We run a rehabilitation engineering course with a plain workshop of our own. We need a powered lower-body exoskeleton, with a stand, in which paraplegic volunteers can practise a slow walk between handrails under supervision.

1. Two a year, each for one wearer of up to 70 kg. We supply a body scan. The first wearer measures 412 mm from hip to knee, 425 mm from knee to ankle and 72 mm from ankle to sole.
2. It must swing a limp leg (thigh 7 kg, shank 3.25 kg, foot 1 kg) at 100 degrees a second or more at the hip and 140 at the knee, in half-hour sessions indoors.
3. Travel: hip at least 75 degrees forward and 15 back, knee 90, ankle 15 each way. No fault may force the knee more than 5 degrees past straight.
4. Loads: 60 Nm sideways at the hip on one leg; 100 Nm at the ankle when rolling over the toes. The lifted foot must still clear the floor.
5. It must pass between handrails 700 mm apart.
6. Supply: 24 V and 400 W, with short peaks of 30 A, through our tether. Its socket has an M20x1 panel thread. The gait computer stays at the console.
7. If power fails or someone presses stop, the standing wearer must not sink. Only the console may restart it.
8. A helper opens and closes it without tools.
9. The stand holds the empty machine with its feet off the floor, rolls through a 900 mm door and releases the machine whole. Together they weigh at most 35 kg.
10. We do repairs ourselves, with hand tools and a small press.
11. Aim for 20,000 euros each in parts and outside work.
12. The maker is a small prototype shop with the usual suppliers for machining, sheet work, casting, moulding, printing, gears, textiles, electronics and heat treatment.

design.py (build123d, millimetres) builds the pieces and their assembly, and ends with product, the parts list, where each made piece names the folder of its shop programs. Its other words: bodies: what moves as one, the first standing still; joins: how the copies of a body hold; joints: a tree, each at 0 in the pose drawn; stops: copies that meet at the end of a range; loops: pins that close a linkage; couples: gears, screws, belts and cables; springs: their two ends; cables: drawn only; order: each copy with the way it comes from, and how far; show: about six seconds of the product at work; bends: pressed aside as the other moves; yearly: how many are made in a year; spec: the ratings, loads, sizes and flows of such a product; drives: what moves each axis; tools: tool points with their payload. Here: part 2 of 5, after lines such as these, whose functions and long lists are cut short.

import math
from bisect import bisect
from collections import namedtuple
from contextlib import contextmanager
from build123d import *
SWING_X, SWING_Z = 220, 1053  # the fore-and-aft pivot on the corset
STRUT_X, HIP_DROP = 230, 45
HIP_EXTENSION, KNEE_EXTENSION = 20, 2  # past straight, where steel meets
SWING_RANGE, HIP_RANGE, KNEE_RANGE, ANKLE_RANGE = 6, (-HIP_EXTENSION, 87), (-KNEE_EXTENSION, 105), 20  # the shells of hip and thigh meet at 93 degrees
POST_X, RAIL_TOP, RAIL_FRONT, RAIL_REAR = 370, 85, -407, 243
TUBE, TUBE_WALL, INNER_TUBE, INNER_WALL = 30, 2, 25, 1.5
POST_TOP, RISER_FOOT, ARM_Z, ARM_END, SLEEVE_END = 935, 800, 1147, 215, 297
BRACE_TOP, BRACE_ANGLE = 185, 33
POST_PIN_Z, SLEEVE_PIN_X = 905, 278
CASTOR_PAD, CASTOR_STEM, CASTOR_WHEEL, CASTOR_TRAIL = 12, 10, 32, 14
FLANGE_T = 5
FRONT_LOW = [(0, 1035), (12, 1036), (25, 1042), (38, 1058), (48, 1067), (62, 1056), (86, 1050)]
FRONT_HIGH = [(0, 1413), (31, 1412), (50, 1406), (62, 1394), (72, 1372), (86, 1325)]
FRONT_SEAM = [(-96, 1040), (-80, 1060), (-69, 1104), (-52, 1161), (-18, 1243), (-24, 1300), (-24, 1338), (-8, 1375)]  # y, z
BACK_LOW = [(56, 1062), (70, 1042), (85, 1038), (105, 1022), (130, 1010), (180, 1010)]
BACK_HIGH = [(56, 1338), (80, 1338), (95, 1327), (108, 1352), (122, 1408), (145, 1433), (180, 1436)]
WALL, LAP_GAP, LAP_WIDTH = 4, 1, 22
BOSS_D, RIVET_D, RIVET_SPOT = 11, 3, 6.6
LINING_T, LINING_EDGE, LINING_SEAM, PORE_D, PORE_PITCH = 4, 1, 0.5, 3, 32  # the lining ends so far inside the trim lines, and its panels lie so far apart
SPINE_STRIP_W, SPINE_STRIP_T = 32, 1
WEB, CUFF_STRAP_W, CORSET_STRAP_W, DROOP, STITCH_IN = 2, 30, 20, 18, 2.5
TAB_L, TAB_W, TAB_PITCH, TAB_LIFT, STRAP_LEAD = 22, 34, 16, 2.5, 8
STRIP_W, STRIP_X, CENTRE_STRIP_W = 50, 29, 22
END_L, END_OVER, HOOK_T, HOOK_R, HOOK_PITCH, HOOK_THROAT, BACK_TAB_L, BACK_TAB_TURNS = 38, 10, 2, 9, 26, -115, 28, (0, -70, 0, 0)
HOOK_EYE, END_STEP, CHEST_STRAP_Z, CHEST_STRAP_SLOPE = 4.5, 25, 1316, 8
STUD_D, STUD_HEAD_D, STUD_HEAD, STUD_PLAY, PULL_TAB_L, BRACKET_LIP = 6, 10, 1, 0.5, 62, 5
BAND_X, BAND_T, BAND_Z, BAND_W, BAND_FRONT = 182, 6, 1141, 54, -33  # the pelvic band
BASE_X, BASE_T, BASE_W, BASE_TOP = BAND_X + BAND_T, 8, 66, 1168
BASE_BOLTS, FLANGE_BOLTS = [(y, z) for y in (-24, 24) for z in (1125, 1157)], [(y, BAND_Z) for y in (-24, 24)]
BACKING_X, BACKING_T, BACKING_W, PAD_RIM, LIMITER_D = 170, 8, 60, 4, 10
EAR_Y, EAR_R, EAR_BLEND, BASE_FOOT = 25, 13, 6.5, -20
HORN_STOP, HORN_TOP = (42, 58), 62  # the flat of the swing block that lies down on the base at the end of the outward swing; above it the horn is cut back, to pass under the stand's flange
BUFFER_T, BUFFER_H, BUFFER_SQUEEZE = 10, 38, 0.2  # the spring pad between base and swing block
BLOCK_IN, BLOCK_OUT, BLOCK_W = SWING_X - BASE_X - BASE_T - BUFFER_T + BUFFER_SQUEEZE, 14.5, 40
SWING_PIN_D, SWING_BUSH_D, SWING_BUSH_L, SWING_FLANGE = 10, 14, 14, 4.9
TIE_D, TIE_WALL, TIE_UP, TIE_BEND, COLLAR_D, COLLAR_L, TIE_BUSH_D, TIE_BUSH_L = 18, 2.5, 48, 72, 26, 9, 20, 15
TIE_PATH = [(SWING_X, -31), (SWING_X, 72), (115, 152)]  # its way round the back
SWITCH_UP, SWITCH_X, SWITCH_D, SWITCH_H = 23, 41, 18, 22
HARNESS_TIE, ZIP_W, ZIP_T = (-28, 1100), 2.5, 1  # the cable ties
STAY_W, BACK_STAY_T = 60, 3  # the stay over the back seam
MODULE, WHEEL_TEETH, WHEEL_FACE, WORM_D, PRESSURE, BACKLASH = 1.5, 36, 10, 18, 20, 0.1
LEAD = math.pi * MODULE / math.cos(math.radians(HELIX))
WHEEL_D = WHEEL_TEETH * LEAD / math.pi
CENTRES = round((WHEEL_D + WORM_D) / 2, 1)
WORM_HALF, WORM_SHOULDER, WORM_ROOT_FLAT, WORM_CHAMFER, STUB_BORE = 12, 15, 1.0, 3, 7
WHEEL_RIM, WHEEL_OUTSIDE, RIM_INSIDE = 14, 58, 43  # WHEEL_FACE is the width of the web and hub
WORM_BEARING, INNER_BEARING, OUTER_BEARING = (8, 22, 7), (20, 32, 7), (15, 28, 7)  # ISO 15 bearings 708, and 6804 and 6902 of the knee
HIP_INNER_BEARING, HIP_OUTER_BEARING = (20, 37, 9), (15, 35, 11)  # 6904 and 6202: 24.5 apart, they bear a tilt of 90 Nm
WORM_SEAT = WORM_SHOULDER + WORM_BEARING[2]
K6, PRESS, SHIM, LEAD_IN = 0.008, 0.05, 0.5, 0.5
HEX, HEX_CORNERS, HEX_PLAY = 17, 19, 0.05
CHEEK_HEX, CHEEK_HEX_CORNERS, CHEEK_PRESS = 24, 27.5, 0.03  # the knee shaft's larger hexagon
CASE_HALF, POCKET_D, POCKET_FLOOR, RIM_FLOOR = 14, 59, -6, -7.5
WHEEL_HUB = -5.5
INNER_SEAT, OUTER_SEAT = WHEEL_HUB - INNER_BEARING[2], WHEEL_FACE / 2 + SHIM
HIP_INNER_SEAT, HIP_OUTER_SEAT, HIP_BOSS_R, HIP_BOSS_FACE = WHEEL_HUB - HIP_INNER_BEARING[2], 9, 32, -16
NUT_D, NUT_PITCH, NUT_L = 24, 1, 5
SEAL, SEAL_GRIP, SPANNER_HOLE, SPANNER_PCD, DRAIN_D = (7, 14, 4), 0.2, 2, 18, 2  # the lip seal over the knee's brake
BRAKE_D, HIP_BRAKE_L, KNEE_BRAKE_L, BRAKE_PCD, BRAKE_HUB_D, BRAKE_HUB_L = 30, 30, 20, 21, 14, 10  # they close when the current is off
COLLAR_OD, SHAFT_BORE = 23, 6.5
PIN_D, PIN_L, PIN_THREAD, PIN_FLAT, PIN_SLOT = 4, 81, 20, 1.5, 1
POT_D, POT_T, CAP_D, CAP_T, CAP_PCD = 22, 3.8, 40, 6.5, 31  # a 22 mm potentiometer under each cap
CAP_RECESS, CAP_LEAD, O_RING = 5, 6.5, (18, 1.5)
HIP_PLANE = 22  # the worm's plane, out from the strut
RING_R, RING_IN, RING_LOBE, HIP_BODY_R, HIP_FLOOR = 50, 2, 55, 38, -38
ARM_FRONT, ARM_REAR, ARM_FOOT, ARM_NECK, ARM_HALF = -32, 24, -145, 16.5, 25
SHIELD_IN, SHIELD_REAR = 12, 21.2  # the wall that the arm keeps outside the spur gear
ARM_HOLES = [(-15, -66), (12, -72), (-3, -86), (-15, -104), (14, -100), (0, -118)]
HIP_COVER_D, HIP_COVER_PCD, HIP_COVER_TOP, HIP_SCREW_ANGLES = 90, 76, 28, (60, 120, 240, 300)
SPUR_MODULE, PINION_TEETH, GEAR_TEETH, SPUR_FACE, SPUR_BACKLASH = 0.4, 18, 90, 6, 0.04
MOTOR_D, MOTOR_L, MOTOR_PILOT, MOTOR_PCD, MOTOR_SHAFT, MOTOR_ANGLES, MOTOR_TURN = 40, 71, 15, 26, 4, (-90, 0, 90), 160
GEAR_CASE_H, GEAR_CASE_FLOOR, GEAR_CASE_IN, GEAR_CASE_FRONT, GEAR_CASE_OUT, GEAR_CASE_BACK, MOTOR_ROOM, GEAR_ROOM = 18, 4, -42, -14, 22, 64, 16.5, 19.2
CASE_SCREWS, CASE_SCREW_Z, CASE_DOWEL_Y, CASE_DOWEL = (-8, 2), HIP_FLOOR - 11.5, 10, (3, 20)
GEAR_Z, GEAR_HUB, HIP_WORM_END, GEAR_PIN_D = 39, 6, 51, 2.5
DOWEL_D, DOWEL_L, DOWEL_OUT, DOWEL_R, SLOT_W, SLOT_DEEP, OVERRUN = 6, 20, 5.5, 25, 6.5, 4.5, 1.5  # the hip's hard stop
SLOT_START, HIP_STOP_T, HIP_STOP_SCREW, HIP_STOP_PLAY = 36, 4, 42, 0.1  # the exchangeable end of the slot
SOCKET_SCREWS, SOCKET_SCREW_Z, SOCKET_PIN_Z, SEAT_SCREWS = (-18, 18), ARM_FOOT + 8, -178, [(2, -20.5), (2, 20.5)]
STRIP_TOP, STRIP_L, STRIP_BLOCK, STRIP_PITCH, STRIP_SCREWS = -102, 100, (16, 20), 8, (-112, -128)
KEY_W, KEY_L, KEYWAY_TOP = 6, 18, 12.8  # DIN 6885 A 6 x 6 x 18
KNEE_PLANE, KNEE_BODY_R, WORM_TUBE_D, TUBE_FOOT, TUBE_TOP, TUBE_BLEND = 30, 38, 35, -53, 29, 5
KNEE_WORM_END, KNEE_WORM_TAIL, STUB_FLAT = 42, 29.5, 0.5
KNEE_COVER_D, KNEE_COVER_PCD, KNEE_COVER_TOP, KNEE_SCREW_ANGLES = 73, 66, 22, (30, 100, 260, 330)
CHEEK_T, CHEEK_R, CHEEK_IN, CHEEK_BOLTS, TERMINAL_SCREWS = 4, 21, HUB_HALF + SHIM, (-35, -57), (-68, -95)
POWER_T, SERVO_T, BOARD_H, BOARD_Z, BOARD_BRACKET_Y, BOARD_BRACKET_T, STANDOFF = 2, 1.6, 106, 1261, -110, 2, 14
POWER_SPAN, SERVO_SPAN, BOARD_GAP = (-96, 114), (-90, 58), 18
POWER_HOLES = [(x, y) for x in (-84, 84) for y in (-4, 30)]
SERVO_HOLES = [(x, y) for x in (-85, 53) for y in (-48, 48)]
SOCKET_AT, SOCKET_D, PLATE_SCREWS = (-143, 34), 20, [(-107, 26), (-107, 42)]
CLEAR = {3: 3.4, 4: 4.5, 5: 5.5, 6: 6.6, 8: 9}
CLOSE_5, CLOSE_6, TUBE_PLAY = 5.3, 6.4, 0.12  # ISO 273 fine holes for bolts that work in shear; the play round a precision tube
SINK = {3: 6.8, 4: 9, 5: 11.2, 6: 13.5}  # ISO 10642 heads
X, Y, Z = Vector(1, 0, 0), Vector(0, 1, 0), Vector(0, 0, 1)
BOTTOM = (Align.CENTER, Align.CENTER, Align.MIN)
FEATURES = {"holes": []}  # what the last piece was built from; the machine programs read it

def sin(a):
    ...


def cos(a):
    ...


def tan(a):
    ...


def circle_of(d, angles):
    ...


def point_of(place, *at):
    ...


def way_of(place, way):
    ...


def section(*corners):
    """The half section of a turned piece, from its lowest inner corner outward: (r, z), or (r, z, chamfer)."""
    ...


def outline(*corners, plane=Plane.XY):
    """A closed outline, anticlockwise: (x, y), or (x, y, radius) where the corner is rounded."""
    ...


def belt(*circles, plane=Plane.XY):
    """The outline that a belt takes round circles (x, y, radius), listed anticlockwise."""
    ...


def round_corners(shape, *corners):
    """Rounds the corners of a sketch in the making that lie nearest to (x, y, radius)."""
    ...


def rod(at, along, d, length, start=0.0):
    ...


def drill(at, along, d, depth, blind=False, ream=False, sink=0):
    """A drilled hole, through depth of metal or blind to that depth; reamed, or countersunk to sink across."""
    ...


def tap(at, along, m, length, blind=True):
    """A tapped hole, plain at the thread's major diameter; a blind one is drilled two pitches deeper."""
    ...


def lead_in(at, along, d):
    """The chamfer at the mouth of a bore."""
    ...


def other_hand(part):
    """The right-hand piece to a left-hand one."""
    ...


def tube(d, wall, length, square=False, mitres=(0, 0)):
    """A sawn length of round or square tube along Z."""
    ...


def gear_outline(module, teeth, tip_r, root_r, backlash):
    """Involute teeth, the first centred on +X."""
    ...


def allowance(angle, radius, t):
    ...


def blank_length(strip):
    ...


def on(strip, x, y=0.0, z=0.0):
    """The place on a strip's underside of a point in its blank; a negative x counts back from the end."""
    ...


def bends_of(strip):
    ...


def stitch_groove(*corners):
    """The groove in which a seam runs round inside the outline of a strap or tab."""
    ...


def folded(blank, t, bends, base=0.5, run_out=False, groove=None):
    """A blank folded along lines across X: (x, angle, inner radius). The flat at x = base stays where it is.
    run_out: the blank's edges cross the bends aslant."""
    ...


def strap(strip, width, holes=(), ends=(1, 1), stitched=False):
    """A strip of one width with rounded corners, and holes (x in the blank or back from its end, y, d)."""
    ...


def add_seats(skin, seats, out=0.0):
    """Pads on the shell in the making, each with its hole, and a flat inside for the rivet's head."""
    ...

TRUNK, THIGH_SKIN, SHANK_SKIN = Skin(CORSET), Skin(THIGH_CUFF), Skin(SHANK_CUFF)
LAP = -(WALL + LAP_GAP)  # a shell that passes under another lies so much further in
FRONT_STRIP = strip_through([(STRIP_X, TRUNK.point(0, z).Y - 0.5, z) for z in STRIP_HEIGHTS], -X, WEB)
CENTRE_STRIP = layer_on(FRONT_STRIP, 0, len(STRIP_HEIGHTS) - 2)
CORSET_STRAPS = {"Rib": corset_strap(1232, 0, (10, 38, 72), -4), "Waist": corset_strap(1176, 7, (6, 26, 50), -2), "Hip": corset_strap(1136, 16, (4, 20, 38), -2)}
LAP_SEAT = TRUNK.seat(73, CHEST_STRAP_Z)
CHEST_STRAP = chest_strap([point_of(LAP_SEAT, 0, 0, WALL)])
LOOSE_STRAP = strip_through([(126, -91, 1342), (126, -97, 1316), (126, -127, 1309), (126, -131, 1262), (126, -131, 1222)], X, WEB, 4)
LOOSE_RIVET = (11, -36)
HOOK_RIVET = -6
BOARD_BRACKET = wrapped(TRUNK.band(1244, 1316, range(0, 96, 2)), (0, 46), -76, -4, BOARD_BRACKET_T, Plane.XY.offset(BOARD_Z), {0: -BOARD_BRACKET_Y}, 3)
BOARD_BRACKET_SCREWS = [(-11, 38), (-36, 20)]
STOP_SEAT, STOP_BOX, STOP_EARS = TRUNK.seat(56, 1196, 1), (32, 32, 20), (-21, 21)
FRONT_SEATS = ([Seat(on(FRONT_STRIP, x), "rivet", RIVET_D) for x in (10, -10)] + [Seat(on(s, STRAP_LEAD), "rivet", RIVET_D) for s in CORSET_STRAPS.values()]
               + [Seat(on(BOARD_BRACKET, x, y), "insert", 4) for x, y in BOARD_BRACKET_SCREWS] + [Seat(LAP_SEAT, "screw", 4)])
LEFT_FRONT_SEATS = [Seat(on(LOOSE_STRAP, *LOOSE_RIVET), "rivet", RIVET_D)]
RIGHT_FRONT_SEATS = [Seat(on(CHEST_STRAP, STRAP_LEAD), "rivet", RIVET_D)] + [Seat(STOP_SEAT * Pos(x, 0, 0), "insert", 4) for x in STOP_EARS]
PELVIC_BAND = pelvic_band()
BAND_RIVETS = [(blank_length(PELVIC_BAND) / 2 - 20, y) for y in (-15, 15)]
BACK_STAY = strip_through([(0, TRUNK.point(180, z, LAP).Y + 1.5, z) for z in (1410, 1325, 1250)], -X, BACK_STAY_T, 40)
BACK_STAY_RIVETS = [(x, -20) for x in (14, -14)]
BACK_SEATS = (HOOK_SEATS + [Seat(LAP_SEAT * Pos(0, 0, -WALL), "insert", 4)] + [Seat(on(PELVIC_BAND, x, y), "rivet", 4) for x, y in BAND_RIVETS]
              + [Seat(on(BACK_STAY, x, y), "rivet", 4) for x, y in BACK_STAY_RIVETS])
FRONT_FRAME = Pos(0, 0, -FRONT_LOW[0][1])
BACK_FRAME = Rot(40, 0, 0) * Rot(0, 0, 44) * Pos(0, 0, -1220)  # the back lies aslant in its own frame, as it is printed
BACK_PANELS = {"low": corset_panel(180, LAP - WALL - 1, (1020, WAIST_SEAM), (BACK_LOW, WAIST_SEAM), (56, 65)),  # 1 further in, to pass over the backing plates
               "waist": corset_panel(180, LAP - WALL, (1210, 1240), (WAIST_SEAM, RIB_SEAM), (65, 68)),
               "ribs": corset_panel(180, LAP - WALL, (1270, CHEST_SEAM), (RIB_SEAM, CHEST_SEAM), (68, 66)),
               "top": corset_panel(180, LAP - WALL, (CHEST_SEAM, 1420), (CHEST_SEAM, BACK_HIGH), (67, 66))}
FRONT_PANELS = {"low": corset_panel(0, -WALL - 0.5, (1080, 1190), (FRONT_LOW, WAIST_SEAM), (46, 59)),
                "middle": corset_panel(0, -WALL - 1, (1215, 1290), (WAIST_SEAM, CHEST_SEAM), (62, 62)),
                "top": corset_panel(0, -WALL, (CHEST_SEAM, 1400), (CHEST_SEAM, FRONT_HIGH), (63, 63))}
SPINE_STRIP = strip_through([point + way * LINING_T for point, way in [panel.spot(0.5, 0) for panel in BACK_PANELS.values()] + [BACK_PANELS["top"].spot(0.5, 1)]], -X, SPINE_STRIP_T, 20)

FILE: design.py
def make_post():
    with BuildPart() as post:
        add(tube(TUBE, TUBE_WALL, POST_TOP - RAIL_TOP, square=True))
        drill((0, TUBE / 2, POST_PIN_Z - RAIL_TOP), -Y, CLOSE_6, TUBE)
    return post.part


BRACE_L = (BRACE_TOP - RAIL_TOP - TUBE / 2 / cos(BRACE_ANGLE)) / sin(BRACE_ANGLE)


def make_brace():
    return tube(TUBE, TUBE_WALL, BRACE_L, square=True, mitres=(-BRACE_ANGLE, 90 - BRACE_ANGLE))


def make_riser():
    with BuildPart() as riser:
        add(tube(INNER_TUBE, INNER_WALL, ARM_Z - RISER_FOOT, square=True, mitres=(0, 45)))
        drill((0, INNER_TUBE / 2, POST_PIN_Z - RISER_FOOT), -Y, CLOSE_6, INNER_TUBE)
    return riser.part


def make_stand_arm():
    with BuildPart() as arm:
        add(tube(INNER_TUBE, INNER_WALL, POST_X - ARM_END, square=True, mitres=(0, 45)))
        drill((0, INNER_TUBE / 2, SLEEVE_PIN_X - ARM_END), -Y, CLOSE_6, INNER_TUBE)
    return arm.part


SLEEVE_X = BASE_X + BASE_T + FLANGE_T


def make_arm_sleeve():
    with BuildPart() as sleeve:
        add(tube(TUBE, TUBE_WALL, SLEEVE_END - SLEEVE_X, square=True))
        drill((0, TUBE / 2, SLEEVE_PIN_X - SLEEVE_X), -Y, CLOSE_6, TUBE)
    return sleeve.part


def bolt_plate_outline(width, holes=()):
    with BuildSketch() as shape:
        RectangleRounded(width, BAND_W, 3)
        for y, z in holes:
            with Locations((y, z - BAND_Z)):
                Circle(CLEAR[6] / 2, mode=Mode.SUBTRACT)
    return shape.sketch


def make_arm_flange():
    """Has two screws of its own, so that the machine leaves the stand in one piece."""
    with BuildPart() as flange:
        extrude(bolt_plate_outline(BASE_W, FLANGE_BOLTS), FLANGE_T)
    return flange.part


def make_castor_pad():
    with BuildPart() as pad:
        with BuildSketch():
            RectangleRounded(TUBE - 6, TUBE, 2)
        extrude(amount=CASTOR_PAD)
        tap((0, 0, 0), Z, 8, CASTOR_PAD, blind=False)
    return pad.part


CASTOR_H = RAIL_TOP - TUBE - CASTOR_PAD


def make_castor_fork():
    with BuildPart() as fork:
        extrude(belt((0, -12, 11), (CASTOR_TRAIL, CASTOR_WHEEL / 2 - CASTOR_H, 7), (8, -10, 9), plane=Plane.YZ), 11, both=True)
        with Locations((0, 0, -9)):
            Box(18, 80, 60, align=(Align.CENTER, Align.CENTER, Align.MAX), mode=Mode.SUBTRACT)
        add([rod((0, 0, 0), -Z, 30, 8), rod((0, 0, 0), Z, 8, CASTOR_STEM), rod((-11, CASTOR_TRAIL, CASTOR_WHEEL / 2 - CASTOR_H), X, 6, 22)])
    return fork.part


def make_castor_wheel():
    with BuildPart() as wheel:
        revolve(section((3, -8), (CASTOR_WHEEL / 2, -8, 2), (CASTOR_WHEEL / 2, 8, 2), (3, 8)), Axis.Z)
    return wheel.part


# ================================================================ corset
SEAM_GAP = 0.25  # degrees each side of the middle


def beyond_seam(shift, y):
    """Seen from the side, what lies between the side seam, shifted along Y (forward if negative), and y."""
    seam = [(a + shift, z) for a, z in FRONT_SEAM]
    with BuildSketch(Plane.YZ.offset(100)) as waste:
        with BuildLine():
            Spline(*seam)
            Polyline(seam[-1], (y, seam[-1][1]), (y, seam[0][1]), seam[0])
        make_face()
    return waste.sketch


def corset_front(seats):
    """Half of the front shell."""
    with BuildPart() as shell:
        add(TRUNK.shell(FRONT_LOW, FRONT_HIGH, inset=SEAM_GAP))
        extrude(beyond_seam(0, 60), 130, dir=X, mode=Mode.SUBTRACT)
        add_seats(TRUNK, FRONT_SEATS + seats)
        for depth, wide in ((-2, STUD_D + STUD_PLAY), (WALL, BOSS_D + 4)):  # the slot that slips onto the lap stud
            with BuildSketch(Plane(LAP_SEAT).offset(-depth)):
                with Locations((LAP_WIDTH / 2, 0)):
                    SlotCenterToCenter(LAP_WIDTH, wide)
            extrude(amount=-12, mode=Mode.SUBTRACT)
        add([rod(point_of(on(s, HOOK_RIVET)), way_of(on(s, HOOK_RIVET), Z), RIVET_SPOT, 1, -2.2) for s in CORSET_STRAPS.values()], mode=Mode.SUBTRACT)
    with BuildPart() as standing:
        add(FRONT_FRAME * shell.part)
    return standing.part


def make_corset_front_left():
    return corset_front(LEFT_FRONT_SEATS)


def make_corset_front_right():
    return other_hand(corset_front(RIGHT_FRONT_SEATS))


def make_corset_back_left():
    """Half of the back shell, with the pad for the hip base. In halves."""
    low, high = BAND_Z - BAND_W / 2 - PAD_RIM, BAND_Z + BAND_W / 2 + PAD_RIM
    with BuildPart() as shell:
        add(TRUNK.shell(BACK_LOW, BACK_HIGH, lambda turn: LAP, SEAM_GAP))
        extrude(beyond_seam(-LAP_WIDTH, -200), 130, dir=X, mode=Mode.SUBTRACT)
        add_seats(TRUNK, BACK_SEATS, LAP)
        extrude(outline((BACKING_X + 3.5, low), (BAND_X, low, 2), (BAND_X, high, 2), (BACKING_X - 5, high), plane=Plane.XZ), BACKING_W / 2 + PAD_RIM, both=True)
        with BuildSketch(Plane((BACKING_X + BACKING_T, 0, BAND_Z), Y, X)):
            RectangleRounded(BACKING_W + 1, BAND_W + 1, 3)
        extrude(amount=-20, mode=Mode.SUBTRACT)
        add([rod((BACKING_X, y, z), X, LIMITER_D + 0.4, 30) for y, z in BASE_BOLTS + FLANGE_BOLTS], mode=Mode.SUBTRACT)
    with BuildPart() as aslant:
        add(BACK_FRAME * shell.part)
    return aslant.part


def make_corset_back_right():
    return other_hand(make_corset_back_left())


def lining(panel):
    """Perforated, skin-faced orthotic foam. It covers the rivet heads, inserts and plates inside its shell."""
    FEATURES["panel"] = panel
    with BuildPart() as piece:
        add(panel.sheet())
        add([rod(point, way, PORE_D, LINING_T + 1, -1) for point, way in panel.pores()], mode=Mode.SUBTRACT)
    return piece.part


def make_back_lining_low():
    return lining(BACK_PANELS["low"])


def make_back_lining_waist():
    return lining(BACK_PANELS["waist"])


def make_back_lining_ribs():
    return lining(BACK_PANELS["ribs"])


def make_back_lining_top():
    return lining(BACK_PANELS["top"])


def make_front_lining_low():
    return lining(FRONT_PANELS["low"])


def make_front_lining_middle():
    return lining(FRONT_PANELS["middle"])


def make_front_lining_top():
    return lining(FRONT_PANELS["top"])


def make_spine_strip():
    return webbing(SPINE_STRIP, SPINE_STRIP_W)


def make_pelvic_band():
    length = blank_length(PELVIC_BAND)
    bolts = [(y - BAND_FRONT, z - BAND_Z, CLEAR[6]) for y, z in BASE_BOLTS + FLANGE_BOLTS]
    holes = bolts + [(x, y, 4.3) for x, y in BAND_RIVETS]
    with BuildPart() as band:
        add(strap(PELVIC_BAND, BAND_W, holes + [(length - x, y, d) for x, y, d in holes], (3, 3)))
    return band.part


def make_back_stay():
    with BuildPart() as stay:
        add(strap(BACK_STAY, STAY_W, [(x, side * y, 4.2) for x, y in BACK_STAY_RIVETS for side in (1, -1)], (8, 8)))
    return stay.part


def make_backing_plate():
    with BuildPart() as plate:
        extrude(bolt_plate_outline(BACKING_W), BACKING_T)
        for y, z in BASE_BOLTS + FLANGE_BOLTS:
            tap((y, z - BAND_Z, BACKING_T), -Z, 6, BACKING_T, blind=False)
    return plate.part


def make_limiter():
    """Takes a base bolt's preload past the nylon pad."""
    return spacer(LIMITER_D, CLEAR[6], BAND_X - BACKING_X - BACKING_T)


RIVET_HOLE = RIVET_D + 0.2


def webbing(strip, width, rivets=(), stitched=False):
    with BuildPart() as piece:
        add(strap(strip, width, [(x, y, RIVET_HOLE) for x, y in rivets], stitched=stitched))
    return piece.part


def make_front_strip():
    return webbing(FRONT_STRIP, STRIP_W, [(10, 0), (-10, 0)])


def make_centre_strip():
    return webbing(CENTRE_STRIP, CENTRE_STRIP_W, [(-10, 0)])


def make_rib_strap():
    return webbing(CORSET_STRAPS["Rib"], CORSET_STRAP_W, [(STRAP_LEAD, 0), (HOOK_RIVET, 0)])


def make_waist_strap():
    return webbing(CORSET_STRAPS["Waist"], CORSET_STRAP_W, [(STRAP_LEAD, 0), (HOOK_RIVET, 0)])


def make_hip_strap():
    return webbing(CORSET_STRAPS["Hip"], CORSET_STRAP_W, [(STRAP_LEAD, 0), (HOOK_RIVET, 0)])


def make_chest_strap():
    return webbing(CHEST_STRAP, CORSET_STRAP_W, [(STRAP_LEAD, 0), (HOOK_RIVET, 0)])


def make_loose_strap():
    half, length, (x, y) = CORSET_STRAP_W / 2, blank_length(LOOSE_STRAP), LOOSE_RIVET
    with BuildSketch() as blank:
        add(outline((x - half, y - STRAP_LEAD, 1), (x + half, y - STRAP_LEAD, 1), (x + half, -half, 1), (length, -half, 1), (length, half, 1), (x - half, half, 18)))
        with Locations(LOOSE_RIVET, (length + HOOK_RIVET, 0)):
            Circle(RIVET_HOLE / 2, mode=Mode.SUBTRACT)
    with BuildPart() as piece:
        add(folded(blank.sketch, WEB, bends_of(LOOSE_STRAP), x))
    return piece.part


def flat_piece(shape, t, *holes):
    """A plate of that outline with cut holes (x, y, d)."""
    with BuildPart() as plate:
        with BuildSketch():
            add(shape)
            for x, y, d in holes:
                with Locations((x, y)):
                    Circle(d / 2, mode=Mode.SUBTRACT)
        extrude(amount=t)
    return plate.part


def make_strap_end():
    """It covers the hook's eye, and steps down behind it onto the strap, where it is sewn."""
    half, bend = CORSET_STRAP_W / 2 + 1, allowance(END_STEP, WEB, WEB)
    first, slope = -HOOK_EYE - bend / 2, (HOOK_T - 3 * WEB * (1 - cos(END_STEP))) / sin(END_STEP)
    with BuildSketch() as blank:
        add(outline((END_OVER - END_L, -half, 2), (-1, -half, 10), (END_OVER, -6, 4), (END_OVER, 6, 4), (-1, half, 10), (END_OVER - END_L, half, 2)))
        Circle(RIVET_HOLE / 2, mode=Mode.SUBTRACT)
    with BuildPart() as end:
        add(folded(blank.sketch, WEB, [(first - bend - slope, END_STEP, WEB), (first, -END_STEP, WEB)], RIVET_D))
    return end.part


def make_strap_hook():
    """Its throat opens backward, so that the pull of the elastic strap keeps it on its stud; a hand lifts it off."""
    with BuildSketch() as shape:
        add(belt((0, 0, HOOK_EYE), (HOOK_PITCH, 0, HOOK_R)))
        with Locations(Pos(HOOK_PITCH, 0) * Rot(0, 0, HOOK_THROAT) * Pos(HOOK_PITCH / 4, 0)):
            SlotCenterToCenter(HOOK_PITCH / 2, STUD_D + 0.3, mode=Mode.SUBTRACT)
    return flat_piece(shape.sketch, HOOK_T, (0, 0, RIVET_HOLE))


def stud(neck):
    """Its screw clamps it to the back shell; what hangs on its neck stays free."""
    with BuildPart() as piece:
        revolve(section((CLEAR[4] / 2, 0), (STUD_D / 2, 0), (STUD_D / 2, neck), (STUD_HEAD_D / 2, neck), (STUD_HEAD_D / 2, neck + STUD_HEAD, 0.3), (CLEAR[4] / 2, neck + STUD_HEAD)), Axis.Z)
    return piece.part


def make_hook_stud():
    return stud(HOOK_T + STUD_PLAY)


def make_lap_stud():
    return stud(WALL + STUD_PLAY)


def make_pull_tab():
    return flat_piece(belt((0, 0, 5), (PULL_TAB_L, 0, 6)), WEB, (0, 0, RIVET_HOLE))


def make_back_tab():
    return flat_piece(outline((-8, -8, 4), (BACK_TAB_L - 8, -9, 2), (BACK_TAB_L - 8, 9, 2), (-8, 8, 4)), WEB, (0, 0, CLEAR[4]))


def make_chest_tab():
    return flat_piece(outline((-11, -12, 5), (11, -12, 2), (11, 12, 2), (-11, 12, 5)), WEB, (0, 0, RIVET_HOLE))


def make_cuff_tab():
    x, y = TAB_L / 2, TAB_W / 2
    corners = (-x, -y, 5), (x, -y, 5), (x, y, 5), (-x, y, 5)
    with BuildPart() as tab:
        add(flat_piece(outline(*corners), WEB, *[(0, s * TAB_PITCH / 2, RIVET_D) for s in (1, -1)]))
        add(stitch_groove(*corners), mode=Mode.SUBTRACT)
    return tab.part


def make_board_bracket_left():
    """Its rear edge is turned out."""
    length, low, top, turned = blank_length(BOARD_BRACKET), -15, 49, allowance(90, BOARD_BRACKET_T, BOARD_BRACKET_T)
    first, end = BOARD_BRACKET.place.position.X, length + turned + BRACKET_LIP
    with BuildSketch() as blank:
        add(outline((0, low, 2), (length - 24, low, 3), (length - 2, 10, 3), (end, 10, 2), (end, top, 2), (0, top, 2)))
        with Locations(*[(length + x, y) for x, y in BOARD_BRACKET_SCREWS]):
            Circle(CLEAR[4] / 2, mode=Mode.SUBTRACT)
        with Locations(*[(-x - first, y) for x, y in PLATE_SCREWS]):
            Circle(RIVET_HOLE / 2, mode=Mode.SUBTRACT)
    with BuildPart() as bracket:
        add(folded(blank.sketch, BOARD_BRACKET_T, bends_of(BOARD_BRACKET) + [(length + turned / 2, 90, BOARD_BRACKET_T)]))
        for x, y in POWER_HOLES[2:]:
            drill((x - first, y, BOARD_BRACKET_T), -Z, 4.2, BOARD_BRACKET_T)
    return bracket.part


def make_board_bracket_right():
    return other_hand(make_board_bracket_left())


def make_socket_plate():
    x, y = SOCKET_AT
    return flat_piece(outline((x - 15, y - 16, 2), (-100, y - 16, 2), (-100, y + 20, 2), (x - 15, y + 20, 2)), BOARD_BRACKET_T, (x, y, SOCKET_D + 0.3), *[(*p, RIVET_HOLE) for p in PLATE_SCREWS])


def board(span, t, holes):
    half = BOARD_H / 2
    return flat_piece(outline((span[0], -half), (span[1], -half), (span[1], half), (span[0], half)), t, *[(x, y, 3.2) for x, y in holes])


def make_power_board():
    return board(POWER_SPAN, POWER_T, POWER_HOLES + SERVO_HOLES)


def make_servo_board():
    return board(SERVO_SPAN, SERVO_T, SERVO_HOLES)


def spacer(outside, bore, length):
    with BuildPart() as piece:
        revolve(section((bore / 2, 0), (outside / 2, 0, 0.3), (outside / 2, length, 0.3), (bore / 2, length)), Axis.Z)
    return piece.part


def make_board_spacer():
    return spacer(6, CLEAR[3], BOARD_GAP)


def make_tether_socket():
    with BuildPart() as socket:
        revolve(section((0, -9), (SOCKET_D / 2, -9), (SOCKET_D / 2, 2), (13, 2), (13, 4), (11.5, 4), (11.5, 15, 0.5), (9.5, 15), (9.5, 7), (0, 7)), Axis.Z)
    return socket.part


def make_tether_socket_nut():
    return nut_body(SOCKET_D, 24, 3)


def make_stop_box():
    with BuildPart() as box:
        with BuildSketch():
            RectangleRounded(*STOP_BOX[:2], 4)
        extrude(amount=STOP_BOX[2])
        with BuildSketch():
            SlotCenterToCenter(2 * STOP_EARS[1], 11)
        extrude(amount=3)
        add([rod((x, 0, 0), Z, CLEAR[4], 3) for x in STOP_EARS] + [rod((0, 0, STOP_BOX[2]), -Z, 12, 6)], mode=Mode.SUBTRACT)
    return box.part


def make_stop_button():
    with BuildPart() as button:
        revolve(section((0, -6), (6, -6), (6, 4), (13, 4), (13, 11, 3), (0, 11)), Axis.Z)
    return button.part


# ================================================================ sideways swing of the hip
def make_hip_base():
    """A plate with two ears; its origin lies under the swing axis. Sized for 60 Nm sideways: the wearer on one leg, between handrails."""
    reach, top, half = SWING_X - BASE_X, BASE_TOP - SWING_Z, BASE_W / 2
    with BuildPart() as base:
        extrude(outline((-half, BASE_FOOT), (half, BASE_FOOT), (half, top, 3), (-half, top, 3)), BASE_T)
        with BuildSketch(Plane.YZ.offset(EAR_Y)):
            add(outline((BASE_FOOT, 0), (-BASE_FOOT, 0), (-BASE_FOOT, BASE_T), (EAR_R, BASE_T, EAR_BLEND), (EAR_R, reach), (-EAR_R, reach), (-EAR_R, BASE_T, EAR_BLEND), (BASE_FOOT, BASE_T)))
            with Locations((0, reach)):
                Circle(EAR_R)
        mirror(extrude(amount=half - EAR_Y), Plane.YZ)
        drill((half, 0, reach), -X, SWING_PIN_D, BASE_W, ream=True)
        for side in (1, -1):
            drill((side * HARNESS_TIE[0], HARNESS_TIE[1] - SWING_Z, BASE_T), -Z, 4, BASE_T)
        for y, z in BASE_BOLTS + FLANGE_BOLTS:
            drill((y, z - SWING_Z, BASE_T), -Z, CLEAR[6], BASE_T, sink=SINK[6] * ((y, z) in BASE_BOLTS))
    return base.part


BLOCK_FACE = SWING_X - BLOCK_IN - STRUT_X  # the inner face of the swing block, from the strut


def stop_flat(up):
    """The point, so far above the swing axis, of a flat that lies on the base at the end of the swing."""
    return -(SWING_X - BASE_X - BASE_T - abs(up) * sin(SWING_RANGE)) / cos(SWING_RANGE), up


def make_swing_buffer():
    """The swing block rocks on it, so that it centres and damps the sideways swing, with 12 Nm a degree. Under 60 Nm the stance hip alone gives 5 degrees at most,
    and the other side drops 38 mm where a stride lifts the toe 50."""
    with BuildPart() as buffer:
        with BuildSketch():
            RectangleRounded(BLOCK_W, BUFFER_H, 2)
        extrude(amount=BUFFER_T)
    return buffer.part


def make_swing_block():
    """Origin on the swing axis. It carries the hip shaft below and the tie bar on its horn; past the buffer's load, the left or the right horn ends the swing."""
    foot, (horn_low, horn_high) = -HIP_DROP - CAP_D / 2, HORN_STOP
    with BuildPart() as block:
        extrude(outline((-BLOCK_IN, foot), (BLOCK_OUT, foot), (BLOCK_OUT, HORN_TOP, 10), (-BLOCK_IN, HORN_TOP), stop_flat(horn_high), stop_flat(horn_low), (-BLOCK_IN, 32, 10),
                        plane=Plane.XZ), BLOCK_W / 2, both=True)
        with BuildSketch(Plane.YZ):
            with Locations((0, -HIP_DROP)):
                Rectangle(BLOCK_W + 2, CAP_D / 2 + 1, align=(Align.CENTER, Align.MAX))
                Circle(CAP_D / 2, mode=Mode.SUBTRACT)
        extrude(amount=BLOCK_W, both=True, mode=Mode.SUBTRACT)
        drill((0, -BLOCK_W / 2, 0), Y, SWING_BUSH_D, BLOCK_W, ream=True)
        drill((0, -BLOCK_W / 2, TIE_UP), Y, TIE_BUSH_D, BLOCK_W, ream=True)
        drill((-BLOCK_IN, 0, -HIP_DROP), X, INNER_BEARING[0], BLOCK_IN + BLOCK_OUT, ream=True)
        with Locations((0, 0, -HIP_DROP)):
            Box(BLOCK_W, KEY_W, KEYWAY_TOP, align=BOTTOM, mode=Mode.SUBTRACT)
        for up, rear in circle_of(CAP_PCD, (60, 180, 300)):
            tap((-BLOCK_IN, rear, up - HIP_DROP), X, 3, 5)
        tap((BLOCK_OUT, 0, SWITCH_UP), -X, 5, 12.5)
        drill((BLOCK_OUT, 0, DOWEL_R - HIP_DROP), -X, DOWEL_D - 0.02, DOWEL_L - DOWEL_OUT + 1.5, blind=True, ream=True)
    return block.part


def dowel(d, length):
    with BuildPart() as pin:
        revolve(section((0, 0), (d / 2, 0, d / 10), (d / 2, length, 0.3), (0, length)), Axis.Z)
    return pin.part


def make_stop_dowel():
    return dowel(DOWEL_D, DOWEL_L)


def make_case_dowel():
    return dowel(*CASE_DOWEL)


def make_swing_bush():
    bore, seat = SWING_PIN_D / 2, (SWING_BUSH_D + PRESS) / 2
    with BuildPart() as bush:
        revolve(section((bore, -SWING_BUSH_L, 0.3), (seat, -SWING_BUSH_L, 0.5), (seat, 0), (10, 0), (10, SWING_FLANGE, 0.3), (bore, SWING_FLANGE, 0.3)), Axis.Z)
    return bush.part


SWING_PIN_L = BASE_W


def make_swing_pin():
    r = SWING_PIN_D / 2 - 0.035
    with BuildPart() as pin:
        revolve(section((0, -SWING_PIN_L - 13), (4, -SWING_PIN_L - 13, 0.8), (4, -SWING_PIN_L - 2), (3.1, -SWING_PIN_L - 2), (3.1, -SWING_PIN_L + 0.5), (r, -SWING_PIN_L + 0.5, 0.4),
                        (r, 0), (17, 0, 0.5), (17, 9, 1.5), (12, 9), (12, 13, 0.5), (8, 13, 0.5), (8, 5), (0, 5)), Axis.Z)
    return pin.part


def make_tie_bar():
    """A tube; its two ends are the pins of a parallelogram that makes both legs swing alike."""
    with BuildPart() as bar:
        with BuildLine() as line:
            FilletPolyline(*TIE_PATH, *[(-x, y) for x, y in TIE_PATH[::-1]], radius=TIE_BEND)
        with BuildSketch(Plane(TIE_PATH[0], z_dir=Y)):
            Circle(TIE_D / 2)
            Circle(TIE_D / 2 - TIE_WALL, mode=Mode.SUBTRACT)
        sweep(path=line.line)
    return bar.part


def make_tube_plug():
    bore = TIE_D / 2 - TIE_WALL + 0.02
    with BuildPart() as plug:
        revolve(section((0, -10), (bore, -10, 1), (bore, 0), (TIE_D / 2, 0), (TIE_D / 2, 2, 1), (0, 2)), Axis.Z)
    return plug.part


def make_tie_bush():
    return spacer(TIE_BUSH_D + 0.03, TIE_D + 0.1, TIE_BUSH_L)


def make_tie_collar():
    with BuildPart() as collar:
        add(spacer(COLLAR_D, TIE_D + 0.1, COLLAR_L))
        tap((COLLAR_D / 2, 0, COLLAR_L / 2), -X, 4, (COLLAR_D - TIE_D) / 2 + 0.5, blind=False)
    return collar.part


SWITCH_FLAT = SWITCH_D / 2 - 1


def make_switch_spacer():
    return spacer(9, CLEAR[5], SWITCH_X - SWITCH_FLAT - BLOCK_OUT)


def make_zero_switch():
    """Looks down at the lobe on the hip ring, which passes 1 mm under it with the thigh plumb."""
    with BuildPart() as switch:
        revolve(section((0, -SWITCH_H / 2 - 1), (3, -SWITCH_H / 2 - 1), (3, -SWITCH_H / 2 + 1), (SWITCH_D / 2, -SWITCH_H / 2 + 1, 0.5), (SWITCH_D / 2, SWITCH_H / 2, 0.5), (0, SWITCH_H / 2)), Axis.Z)
        split(bisect_by=Plane.YZ.offset(-SWITCH_FLAT))
        add([rod((-SWITCH_D, 0, 0), X, CLEAR[5], 2 * SWITCH_D), rod((3, 0, 0), X, 9, SWITCH_D)], mode=Mode.SUBTRACT)
    return switch.part


# ================================================================ worm drive, shared by hips and knees
def tooth_gap(z):
    """What the hob, a worm with longer teeth, rolls out of the wheel at a height z; the gap is centred on +X."""
    pitch_r, tip = WHEEL_D / 2, WORM_D / 2 + 1.25 * MODULE

    def hob(x, side):
        r = math.hypot(CENTRES - x, z)
        return side * (LEAD / 4 + BACKLASH / 2 - (r - WORM_D / 2) * tan(PRESSURE)) + LEAD * math.asin(z / r) / math.tau

    def rolled(x, side, y):
        turn = math.degrees((hob(x, side) - y) / pitch_r)
        return x * cos(turn) - y * sin(turn), x * sin(turn) + y * cos(turn)

    root, top = CENTRES - math.sqrt(tip ** 2 - z ** 2), WHEEL_OUTSIDE / 2 + 0.1
    low, high = ([rolled(x, side, (pitch_r - x) * 0.01 / (hob(x + 0.01, side) - hob(x, side))) for x in (root, (root + top) / 2, top)] for side in (-1, 1))
    with BuildSketch(Plane.XY.offset(z)) as gap:
        with BuildLine():
            ThreePointArc(*low)
            Line(low[2], high[2])
            ThreePointArc(*high[::-1])
            Polyline(high[0], rolled(root - 0.05, 1, 0), rolled(root - 0.05, -1, 0), low[0])
        make_face()
    return gap.sketch


def make_worm_wheel():
    """A gear cutter's stock wheel with a throated rim, so that the worm bears along lines; its bore is broached to order."""
    web, rim, inside, outside = WHEEL_FACE / 2, WHEEL_RIM / 2, RIM_INSIDE / 2, WHEEL_OUTSIDE / 2
    with BuildPart() as wheel:
        revolve(section((0, WHEEL_HUB), (COLLAR_OD / 2, WHEEL_HUB), (COLLAR_OD / 2, -web), (inside, -web), (inside + 1.5, -rim), (outside, -rim, 0.5),
                        (outside, rim, 0.5), (inside + 1.5, rim), (inside, web), (0, web)), Axis.Z)
        Torus(CENTRES, WORM_D / 2 - MODULE, mode=Mode.SUBTRACT)
        gap = loft([tooth_gap((rim + 0.2) * k / 3) for k in range(-3, 4)], mode=Mode.PRIVATE)
        for half in (0, 1):
            add([Rot(0, 0, (k + 0.5) * 360 / WHEEL_TEETH) * gap for k in range(half, WHEEL_TEETH, 2)], mode=Mode.SUBTRACT)
        with BuildSketch():
            RegularPolygon((HEX + HEX_PLAY) / 2, 6, major_radius=False)
        extrude(amount=WHEEL_FACE, both=True, mode=Mode.SUBTRACT)
        lead_in((0, 0, WHEEL_HUB), Z, HEX_CORNERS)
    return wheel.part


def worm_blank(end, tail=0):
    """The stub reaches to z = end; a second one, to z = -tail."""
    tip, journal, stub = WORM_D / 2 + MODULE, (WORM_BEARING[0] + K6) / 2, STUB_D / 2
    half = [(tip, WORM_HALF, WORM_CHAMFER), (6, WORM_HALF, 0.8), (6, WORM_SHOULDER), (journal, WORM_SHOULDER)]

    def to(z):
        return half + ([(journal, STUB_FROM - journal + stub), (stub, STUB_FROM), (stub, z, 0.4), (0, z)] if z else [(journal, WORM_SEAT, 0.4), (0, WORM_SEAT)])
    return [(r, -z, *more) for r, z, *more in to(tail)[::-1]] + to(end)


def worm(end, tail=0):
    """One right-hand start; its groove is centred on +X at z = 0, and the stub is at +Z."""
    tip, root = WORM_D / 2 + MODULE, WORM_D / 2 - 1.25 * MODULE
    mouth = WORM_ROOT_FLAT / 2 + (tip + 0.5 - root) * tan(PRESSURE)
    with BuildPart() as piece:
        revolve(section(*worm_blank(end, tail)), Axis.Z)
        groove = outline((root, -WORM_ROOT_FLAT / 2), (tip + 0.5, -mouth), (tip + 0.5, mouth), (root, WORM_ROOT_FLAT / 2), plane=Plane.XZ)
        turn = sweep(groove, Wire([Edge.make_helix(LEAD, LEAD, root)]), is_frenet=True, mode=Mode.PRIVATE)
        for k in range(-3, 3):
            add(Pos(0, 0, k * LEAD) * turn, mode=Mode.SUBTRACT)
    return piece.part

STUB_D, STUB_FROM, GEAR_PIN_Z = STUB_BORE - 0.03, WORM_SEAT + 1, GEAR_Z + SPUR_FACE + GEAR_HUB / 2 - 0.5
BRAKE_FLAT_FROM = -TUBE_FOOT - KNEE_BRAKE_L


def make_knee_worm():
    """The long stub points down, into the brake; the short one into the planet carrier."""
    with BuildPart() as piece:
        add(worm(KNEE_WORM_END, KNEE_WORM_TAIL))
        for z0, z1 in ((BRAKE_FLAT_FROM, KNEE_WORM_END), (-KNEE_WORM_TAIL, -STUB_FROM)):
            with Locations((STUB_D / 2 - STUB_FLAT, 0, z0)):
                Box(2, STUB_D, z1 - z0, align=(Align.MIN, Align.CENTER, Align.MIN), mode=Mode.SUBTRACT)
    return piece.part


def make_hip_worm():
    with BuildPart() as piece:
        add(worm(HIP_WORM_END))
        drill((STUB_BORE / 2, 0, GEAR_PIN_Z), -X, GEAR_PIN_D, STUB_BORE)
    return piece.part


def hexagon_on_shaft(z0, z1, flats=HEX, corners=HEX_CORNERS):
    with BuildSketch(Plane.XY.offset(z0)) as ring:
        Circle(corners / 2 + 0.2)
        RegularPolygon(flats / 2, 6, major_radius=False, mode=Mode.SUBTRACT)
    extrude(ring.sketch, z1 - z0, mode=Mode.SUBTRACT)


def shaft_end(seat, end):
    """From the collar outward, with z from the worm's plane: journal, hexagon for the wheel, journal."""
    inner, outer = (INNER_BEARING[0] + K6) / 2, (OUTER_BEARING[0] + K6) / 2
    return [(COLLAR_OD / 2, seat), (inner, seat), (inner, WHEEL_HUB, 0.3), (HEX_CORNERS / 2, WHEEL_HUB), (HEX_CORNERS / 2, WHEEL_FACE / 2, 1.2), (outer, WHEEL_FACE / 2), *end]


CLIP_D, CLIP_T, CLIP_Z = 12, 1.3, HIP_OUTER_SEAT + HIP_OUTER_BEARING[2]  # DIN 6799 12
HIP_SHAFT_START, HIP_SHAFT_END, HIP_COLLAR = BLOCK_FACE - HIP_PLANE + 0.5, CLIP_Z + 3, SWING_X + BLOCK_OUT - STRUT_X - HIP_PLANE
KEY_Z = (HIP_SHAFT_START + HIP_COLLAR) / 2


def make_hip_shaft():
    seat, outer = (INNER_BEARING[0] + PRESS) / 2, (OUTER_BEARING[0] + K6) / 2
    groove = [(outer, CLIP_Z), (CLIP_D / 2, CLIP_Z), (CLIP_D / 2, CLIP_Z + CLIP_T + 0.05), (outer, CLIP_Z + CLIP_T + 0.05), (outer, HIP_SHAFT_END, 0.5), (SHAFT_BORE / 2, HIP_SHAFT_END)]
    with BuildPart() as shaft:
        revolve(section((SHAFT_BORE / 2, HIP_SHAFT_START), (seat, HIP_SHAFT_START, 0.8), (seat, HIP_COLLAR), (COLLAR_OD / 2, HIP_COLLAR), *shaft_end(HIP_INNER_SEAT, groove)), Axis.Z)
        hexagon_on_shaft(WHEEL_HUB, WHEEL_FACE / 2)
        with BuildSketch(Plane.YZ.offset(INNER_BEARING[0] / 2 - 3.5)):
            with Locations((0, KEY_Z)):
                SlotOverall(KEY_L, KEY_W, rotation=90)
        extrude(amount=KEY_W, mode=Mode.SUBTRACT)
    return shaft.part


def make_wheel_spacer():
    """Between the hip's wheel and its outer bearing."""
    return spacer(20, HIP_OUTER_BEARING[0] + 0.1, HIP_OUTER_SEAT - WHEEL_FACE / 2)


def make_key():
    with BuildPart() as key:
        with BuildSketch():
            SlotOverall(KEY_L, KEY_W)
        extrude(amount=KEY_W)
    return key.part


KNEE_SHAFT_START, KNEE_HEX, KNEE_COLLAR = -CHEEK_IN - CHEEK_T + 0.5 - KNEE_PLANE, CHEEK_IN - KNEE_PLANE, CHEEK_IN + CHEEK_T - KNEE_PLANE


def make_knee_shaft():
    journal, end = (OUTER_BEARING[0] + K6) / 2, OUTER_SEAT + OUTER_BEARING[2] + 0.5
    with BuildPart() as shaft:
        revolve(section((SHAFT_BORE / 2, KNEE_SHAFT_START), (journal, KNEE_SHAFT_START, 0.5), (journal, KNEE_HEX), (CHEEK_HEX_CORNERS / 2, KNEE_HEX, LEAD_IN),
                        (CHEEK_HEX_CORNERS / 2, INNER_SEAT - SHIM), (COLLAR_OD / 2, INNER_SEAT - SHIM), *shaft_end(INNER_SEAT, [(journal, end, 0.5), (SHAFT_BORE / 2, end)])), Axis.Z)
        hexagon_on_shaft(WHEEL_HUB, WHEEL_FACE / 2)
        hexagon_on_shaft(KNEE_HEX, KNEE_COLLAR, CHEEK_HEX, CHEEK_HEX_CORNERS)
    return shaft.part


def wheel_room(bearing):
    """The wheel's pocket, the groove for its rim and the inner bearing's seat, in the housing in the making."""
    _, seat, width = bearing
    add([rod((0, 0, POCKET_FLOOR), Z, POCKET_D, 40), rod((0, 0, WHEEL_HUB - width), Z, seat, 20), rod((0, 0, -40), Z, seat - 3, 40)], mode=Mode.SUBTRACT)
    with BuildSketch(Plane.XY.offset(RIM_FLOOR)) as groove:
        Circle(POCKET_D / 2)
        Circle(RIM_INSIDE / 2, mode=Mode.SUBTRACT)
    extrude(groove.sketch, POCKET_FLOOR - RIM_FLOOR, mode=Mode.SUBTRACT)
    lead_in((0, 0, CASE_HALF), -Z, POCKET_D)
    lead_in((0, 0, POCKET_FLOOR), -Z, seat)


WORM_BORE_END, WORM_LIP = WORM_SEAT + 2, 18.5


def worm_bore(x, mouth):
    """The worm's bore, from below: a shoulder for the upper bearing, and a thread for the two nuts."""
    centre = Vector(x, 0, 0)
    add([rod(centre, -Y, WORM_BEARING[1], mouth + 1, -WORM_SEAT), rod(centre, -Y, WORM_LIP, 0, -WORM_BORE_END), rod(centre, -Y, NUT_D, mouth + 1, WORM_SEAT - 0.4 * NUT_PITCH),
         rod(centre, -Y, NUT_D - NUT_PITCH, mouth, WORM_SEAT - 2 * NUT_PITCH)], mode=Mode.SUBTRACT)


def cover(bearing, seat_z, outside, flange, raised, top, recess, hole_d, hole_pcd, screw_pcd, screw_angles):
    """The holed disc: it closes the housing, carries the outer bearing and holds the sensor pin."""
    seat, floor, spigot = bearing[1] / 2, seat_z + bearing[2], POCKET_D / 2 - 0.03
    rim = [(outside / 2, CASE_HALF), (outside / 2, CASE_HALF + flange, 0.5), (raised / 2, CASE_HALF + flange), (raised / 2, top, 2), (0, top)]
    with BuildPart() as piece:
        revolve(section((0, recess), (seat - 2, recess), (seat - 2, floor), (seat, floor), (seat, seat_z + 0.5, LEAD_IN), (seat + 4, seat_z + 0.5), (seat + 4, CASE_HALF - 2.5),
                        (spigot, CASE_HALF - 2.5, LEAD_IN), (spigot, CASE_HALF), *rim), Axis.Z)
        for x, y in circle_of(hole_pcd, (20, 110, 200, 290)):
            drill((x, y, top), -Z, hole_d, 4, blind=True)
        for x, y in circle_of(screw_pcd, screw_angles):
            drill((x, y, CASE_HALF + flange), -Z, CLEAR[3], flange, sink=SINK[3])
        tap((0, 0, top), -Z, PIN_D, top - recess, blind=False)
    return piece.part


HIP_COVER_FLANGE, KNEE_COVER_FLANGE, HIP_RECESS = 4, 3, HIP_SHAFT_END + 0.5


def make_hip_cover():
    return cover(HIP_OUTER_BEARING, HIP_OUTER_SEAT, HIP_COVER_D, HIP_COVER_FLANGE, 67, HIP_COVER_TOP, HIP_RECESS, 13, 44, HIP_COVER_PCD, HIP_SCREW_ANGLES)


def make_knee_cover():
    return cover(OUTER_BEARING, OUTER_SEAT, KNEE_COVER_D, KNEE_COVER_FLANGE, 56, KNEE_COVER_TOP, CASE_HALF, 8, 26, KNEE_COVER_PCD, KNEE_SCREW_ANGLES)


def make_sensor_pin():
    """Goes in from the inner side and ties the potentiometer's rotor to the cover; a screwdriver in its slot zeroes the joint, and the nut locks it."""
    with BuildPart() as pin:
        revolve(section((0, 0), (PIN_D / 2, 0, 0.3), (PIN_D / 2, PIN_L, 0.5), (0, PIN_L)), Axis.Z)
        with Locations((PIN_FLAT, 0, 0)):
            Box(2, PIN_D, POT_T, align=(Align.MIN, Align.CENTER, Align.MIN), mode=Mode.SUBTRACT)
        with Locations((0, 0, PIN_L)):
            Box(2 * PIN_D, PIN_SLOT, 2 * PIN_SLOT, mode=Mode.SUBTRACT)
    return pin.part


CAP_ANGLES = (60, 180, 300)


def make_sensor_cap():
    """An O-ring in its recess, squeezed by a fifth, presses the potentiometer onto its face."""
    with BuildPart() as cap:
        revolve(section((0, CAP_RECESS), (POT_D / 2 + 0.05, CAP_RECESS), (POT_D / 2 + 0.05, 0, 0.3), (CAP_D / 2, 0), (CAP_D / 2, CAP_T, 0.5), (0, CAP_T)), Axis.Z)
        for x, y in circle_of(CAP_PCD, CAP_ANGLES):
            drill((x, y, CAP_T), -Z, CLEAR[3], CAP_T, sink=SINK[3])
        drill((CAP_LEAD, 0, CAP_T), -Z, 3.5, CAP_T - CAP_RECESS, sink=4.7)  # the lead leaves here
    return cap.part


def make_potentiometer():
    return ring(9, POT_D, POT_T)


def flatted_sleeve(outside, length, bore, flat, depth):
    with BuildPart() as sleeve:
        Cylinder(outside / 2, length, align=BOTTOM)
        with BuildSketch():
            Circle(bore / 2)
            with Locations((flat, 0)):
                Rectangle(bore, bore, align=(Align.MIN, Align.CENTER), mode=Mode.SUBTRACT)
        extrude(amount=depth, mode=Mode.SUBTRACT)
    return sleeve.part


def make_potentiometer_rotor():
    return flatted_sleeve(8.9, POT_T - 0.5, PIN_D, PIN_FLAT, POT_T)


# ================================================================ hip
SLOT_ENDS = (SLOT_START, 90 + HIP_RANGE[1] + OVERRUN)
HIP_STOP_AT = circle_of(2 * DOWEL_R, [HIP_STOP_SCREW])[0]


def gear_notch(front):
    foot = HIP_FLOOR - GEAR_CASE_H - 2.5
    return outline((front, foot, 3.2), (60, foot), (60, HIP_FLOOR), (front, HIP_FLOOR, 3.2))


def make_hip_housing_left():
    """The ring, the worm case behind it and the holed arm, in one piece. The stop dowel runs in the slot in its inner face."""
    rear = CENTRES + CASE_HALF
    with BuildPart() as housing:
        with BuildSketch(Plane.XY.offset(-CASE_HALF)) as body:
            Circle(HIP_BODY_R)
            add(outline((0, HIP_FLOOR), (rear, HIP_FLOOR, 2), (rear, 28, 10), (0, 28)))
            round_corners(body, (24, 28, 8))
        extrude(amount=2 * CASE_HALF)
        add(rod((0, 0, HIP_BOSS_FACE), Z, 2 * HIP_BOSS_R, CASE_HALF))
        with BuildSketch(Plane.XY.offset(RING_IN)) as plate:
            Circle(RING_R)
            add(outline((-16, 30), (16, 30), (8, RING_LOBE, 3), (-8, RING_LOBE, 3)))
            add(outline((ARM_FRONT, -20), (-ARM_HALF - 1, -95), (-ARM_HALF - 1, ARM_FOOT, 3), (ARM_REAR, ARM_FOOT, 3), (ARM_REAR, -20)))
            add(outline((0, HIP_FLOOR), (rear, HIP_FLOOR, 2), (rear, 28, 10), (0, 28)))
            add(gear_notch(SHIELD_REAR), mode=Mode.SUBTRACT)
            round_corners(plate, (-30, -40, 8), (11, 49, 7), (-11, 49, 7), (41.5, 28, 7))
        extrude(amount=CASE_HALF - RING_IN)
        extrude(gear_notch(ARM_NECK), SHIELD_IN, mode=Mode.SUBTRACT)
        wheel_room(HIP_INNER_BEARING)
        worm_bore(CENTRES, -HIP_FLOOR)
        with BuildSketch(Plane.XY.offset(HIP_BOSS_FACE)):
            SlotArc(Edge.make_circle(DOWEL_R, start_angle=SLOT_ENDS[0], end_angle=SLOT_ENDS[1]), SLOT_W)
        extrude(amount=SLOT_DEEP, dir=Z, mode=Mode.SUBTRACT)
        tap((*HIP_STOP_AT, HIP_BOSS_FACE + SLOT_DEEP), Z, 3, RIM_FLOOR - HIP_BOSS_FACE - SLOT_DEEP, blind=False)
        for x, y in circle_of(HIP_COVER_PCD, HIP_SCREW_ANGLES):
            tap((x, y, CASE_HALF), -Z, 3, 7.5)
        for x, y in ARM_HOLES:
            drill((x, y, CASE_HALF), -Z, 11, CASE_HALF - RING_IN)
        for x, y, m in [(x, CASE_SCREW_Z, 4) for x in CASE_SCREWS] + [(x, SOCKET_SCREW_Z, 5) for x in SOCKET_SCREWS]:
            drill((x, y, CASE_HALF), -Z, CLEAR[m], CASE_HALF - RING_IN)
        drill((CASE_DOWEL_Y, CASE_SCREW_Z, CASE_HALF), -Z, CASE_DOWEL[0] - 0.02, CASE_HALF - RING_IN, ream=True)
        for y in STRIP_SCREWS:
            tap((-ARM_HALF - 1, y, (CASE_HALF + RING_IN) / 2), X, 3, 7.5)
    return housing.part


def make_hip_housing_right():
    return other_hand(make_hip_housing_left())


def make_hip_stop():
    """Lies against the end of the housing's slot and takes the stop dowel in its hollow. With the thigh raised, its screw is reached from the inner side."""
    meets = 90 - HIP_EXTENSION
    with BuildPart() as stop:
        with BuildSketch():
            SlotArc(Edge.make_circle(DOWEL_R, start_angle=SLOT_START - math.degrees(HIP_STOP_PLAY / DOWEL_R), end_angle=meets), SLOT_W - 2 * HIP_STOP_PLAY)
            with PolarLocations(DOWEL_R, 1, meets):
                Circle(DOWEL_D / 2, mode=Mode.SUBTRACT)
                with Locations((0, -DOWEL_D / 3)):
                    Rectangle(2 * SLOT_W, SLOT_W, align=(Align.CENTER, Align.MIN), mode=Mode.SUBTRACT)
        extrude(amount=HIP_STOP_T)
        drill((*HIP_STOP_AT, HIP_STOP_T), -Z, 3.2, HIP_STOP_T)
    return stop.part


NUT_SOCKET = 12


def make_worm_nut():
    """The first sets the play of the worm's bearings, and bears on the outer ring only; the second locks it."""
    with BuildPart() as nut:
        revolve(section((NUT_SOCKET / 2, 0.5), (9, 0.5), (9, 0), (NUT_D / 2, 0, 0.7), (NUT_D / 2, NUT_L, 0.7), (NUT_SOCKET / 2, NUT_L)), Axis.Z)
        with BuildSketch():
            RegularPolygon(NUT_SOCKET / 2, 6, major_radius=False)
        extrude(amount=2 * NUT_L, mode=Mode.SUBTRACT)
    return nut.part


def make_seal_nut():
    """The knee's second nut: it carries the lip seal that keeps the worm's grease off the brake. It goes in with thread sealant, and its spanner holes are blind."""
    (bore, seat, width), r = SEAL, NUT_D / 2
    with BuildPart() as nut:
        revolve(section((bore / 2 + 1, width), (seat / 2, width), (seat / 2, 0, LEAD_IN), (r, 0, 0.7), (r, NUT_L, 0.7), (bore / 2 + 1, NUT_L)), Axis.Z)
        for x, y in circle_of(SPANNER_PCD, (0, 180)):
            drill((x, y, NUT_L), -Z, SPANNER_HOLE, NUT_L / 2, blind=True)
    return nut.part


def make_worm_seal():
    """Its lip looks toward the grease, and is drawn a little into the ground stub."""
    (bore, outside, width), lip = SEAL, (SEAL[0] - SEAL_GRIP) / 2
    with BuildPart() as seal:
        revolve(section((lip, 0.5), (lip + 1, 0.5), (lip + 1.5, width - 1), (outside / 2 - 1, width - 1), (outside / 2 - 1, 0), (outside / 2, 0), (outside / 2, width, 0.3),
                        (bore / 2 + 0.5, width), (lip, 1.2)), Axis.Z)
    return seal.part


def spur_teeth(teeth):
    pitch_r = SPUR_MODULE * teeth / 2
    return gear_outline(SPUR_MODULE, teeth, pitch_r + SPUR_MODULE, pitch_r - 1.25 * SPUR_MODULE, SPUR_BACKLASH)


GEAR_HUB_D, PINION_L, PINION_BORE = 16, SPUR_FACE + 1, MOTOR_SHAFT - 0.015


def make_hip_gear():
    with BuildPart() as gear:
        extrude(spur_teeth(GEAR_TEETH), SPUR_FACE)
        Cylinder(GEAR_HUB_D / 2, SPUR_FACE + GEAR_HUB, align=BOTTOM)
        Cylinder(STUB_BORE / 2, SPUR_FACE + GEAR_HUB, align=BOTTOM, mode=Mode.SUBTRACT)
        drill((GEAR_HUB_D / 2, 0, GEAR_PIN_Z - GEAR_Z), -X, GEAR_PIN_D, GEAR_HUB_D)
    return gear.part


def make_spring_pin():
    with BuildPart() as pin:
        add(ring(GEAR_PIN_D - 1, GEAR_PIN_D, GEAR_HUB_D))
        Box(0.2, GEAR_PIN_D, GEAR_HUB_D, align=(Align.CENTER, Align.MIN, Align.MIN), mode=Mode.SUBTRACT)
    return pin.part


def make_hip_pinion():
    with BuildPart() as pinion:
        extrude(spur_teeth(PINION_TEETH), PINION_L)
        Cylinder(PINION_BORE / 2, PINION_L, align=BOTTOM, mode=Mode.SUBTRACT)
    return pinion.part


GEAR_CASE_REAR = [(GEAR_CASE_OUT, GEAR_CASE_BACK, 14), (GEAR_CASE_IN, GEAR_CASE_BACK, 12)]
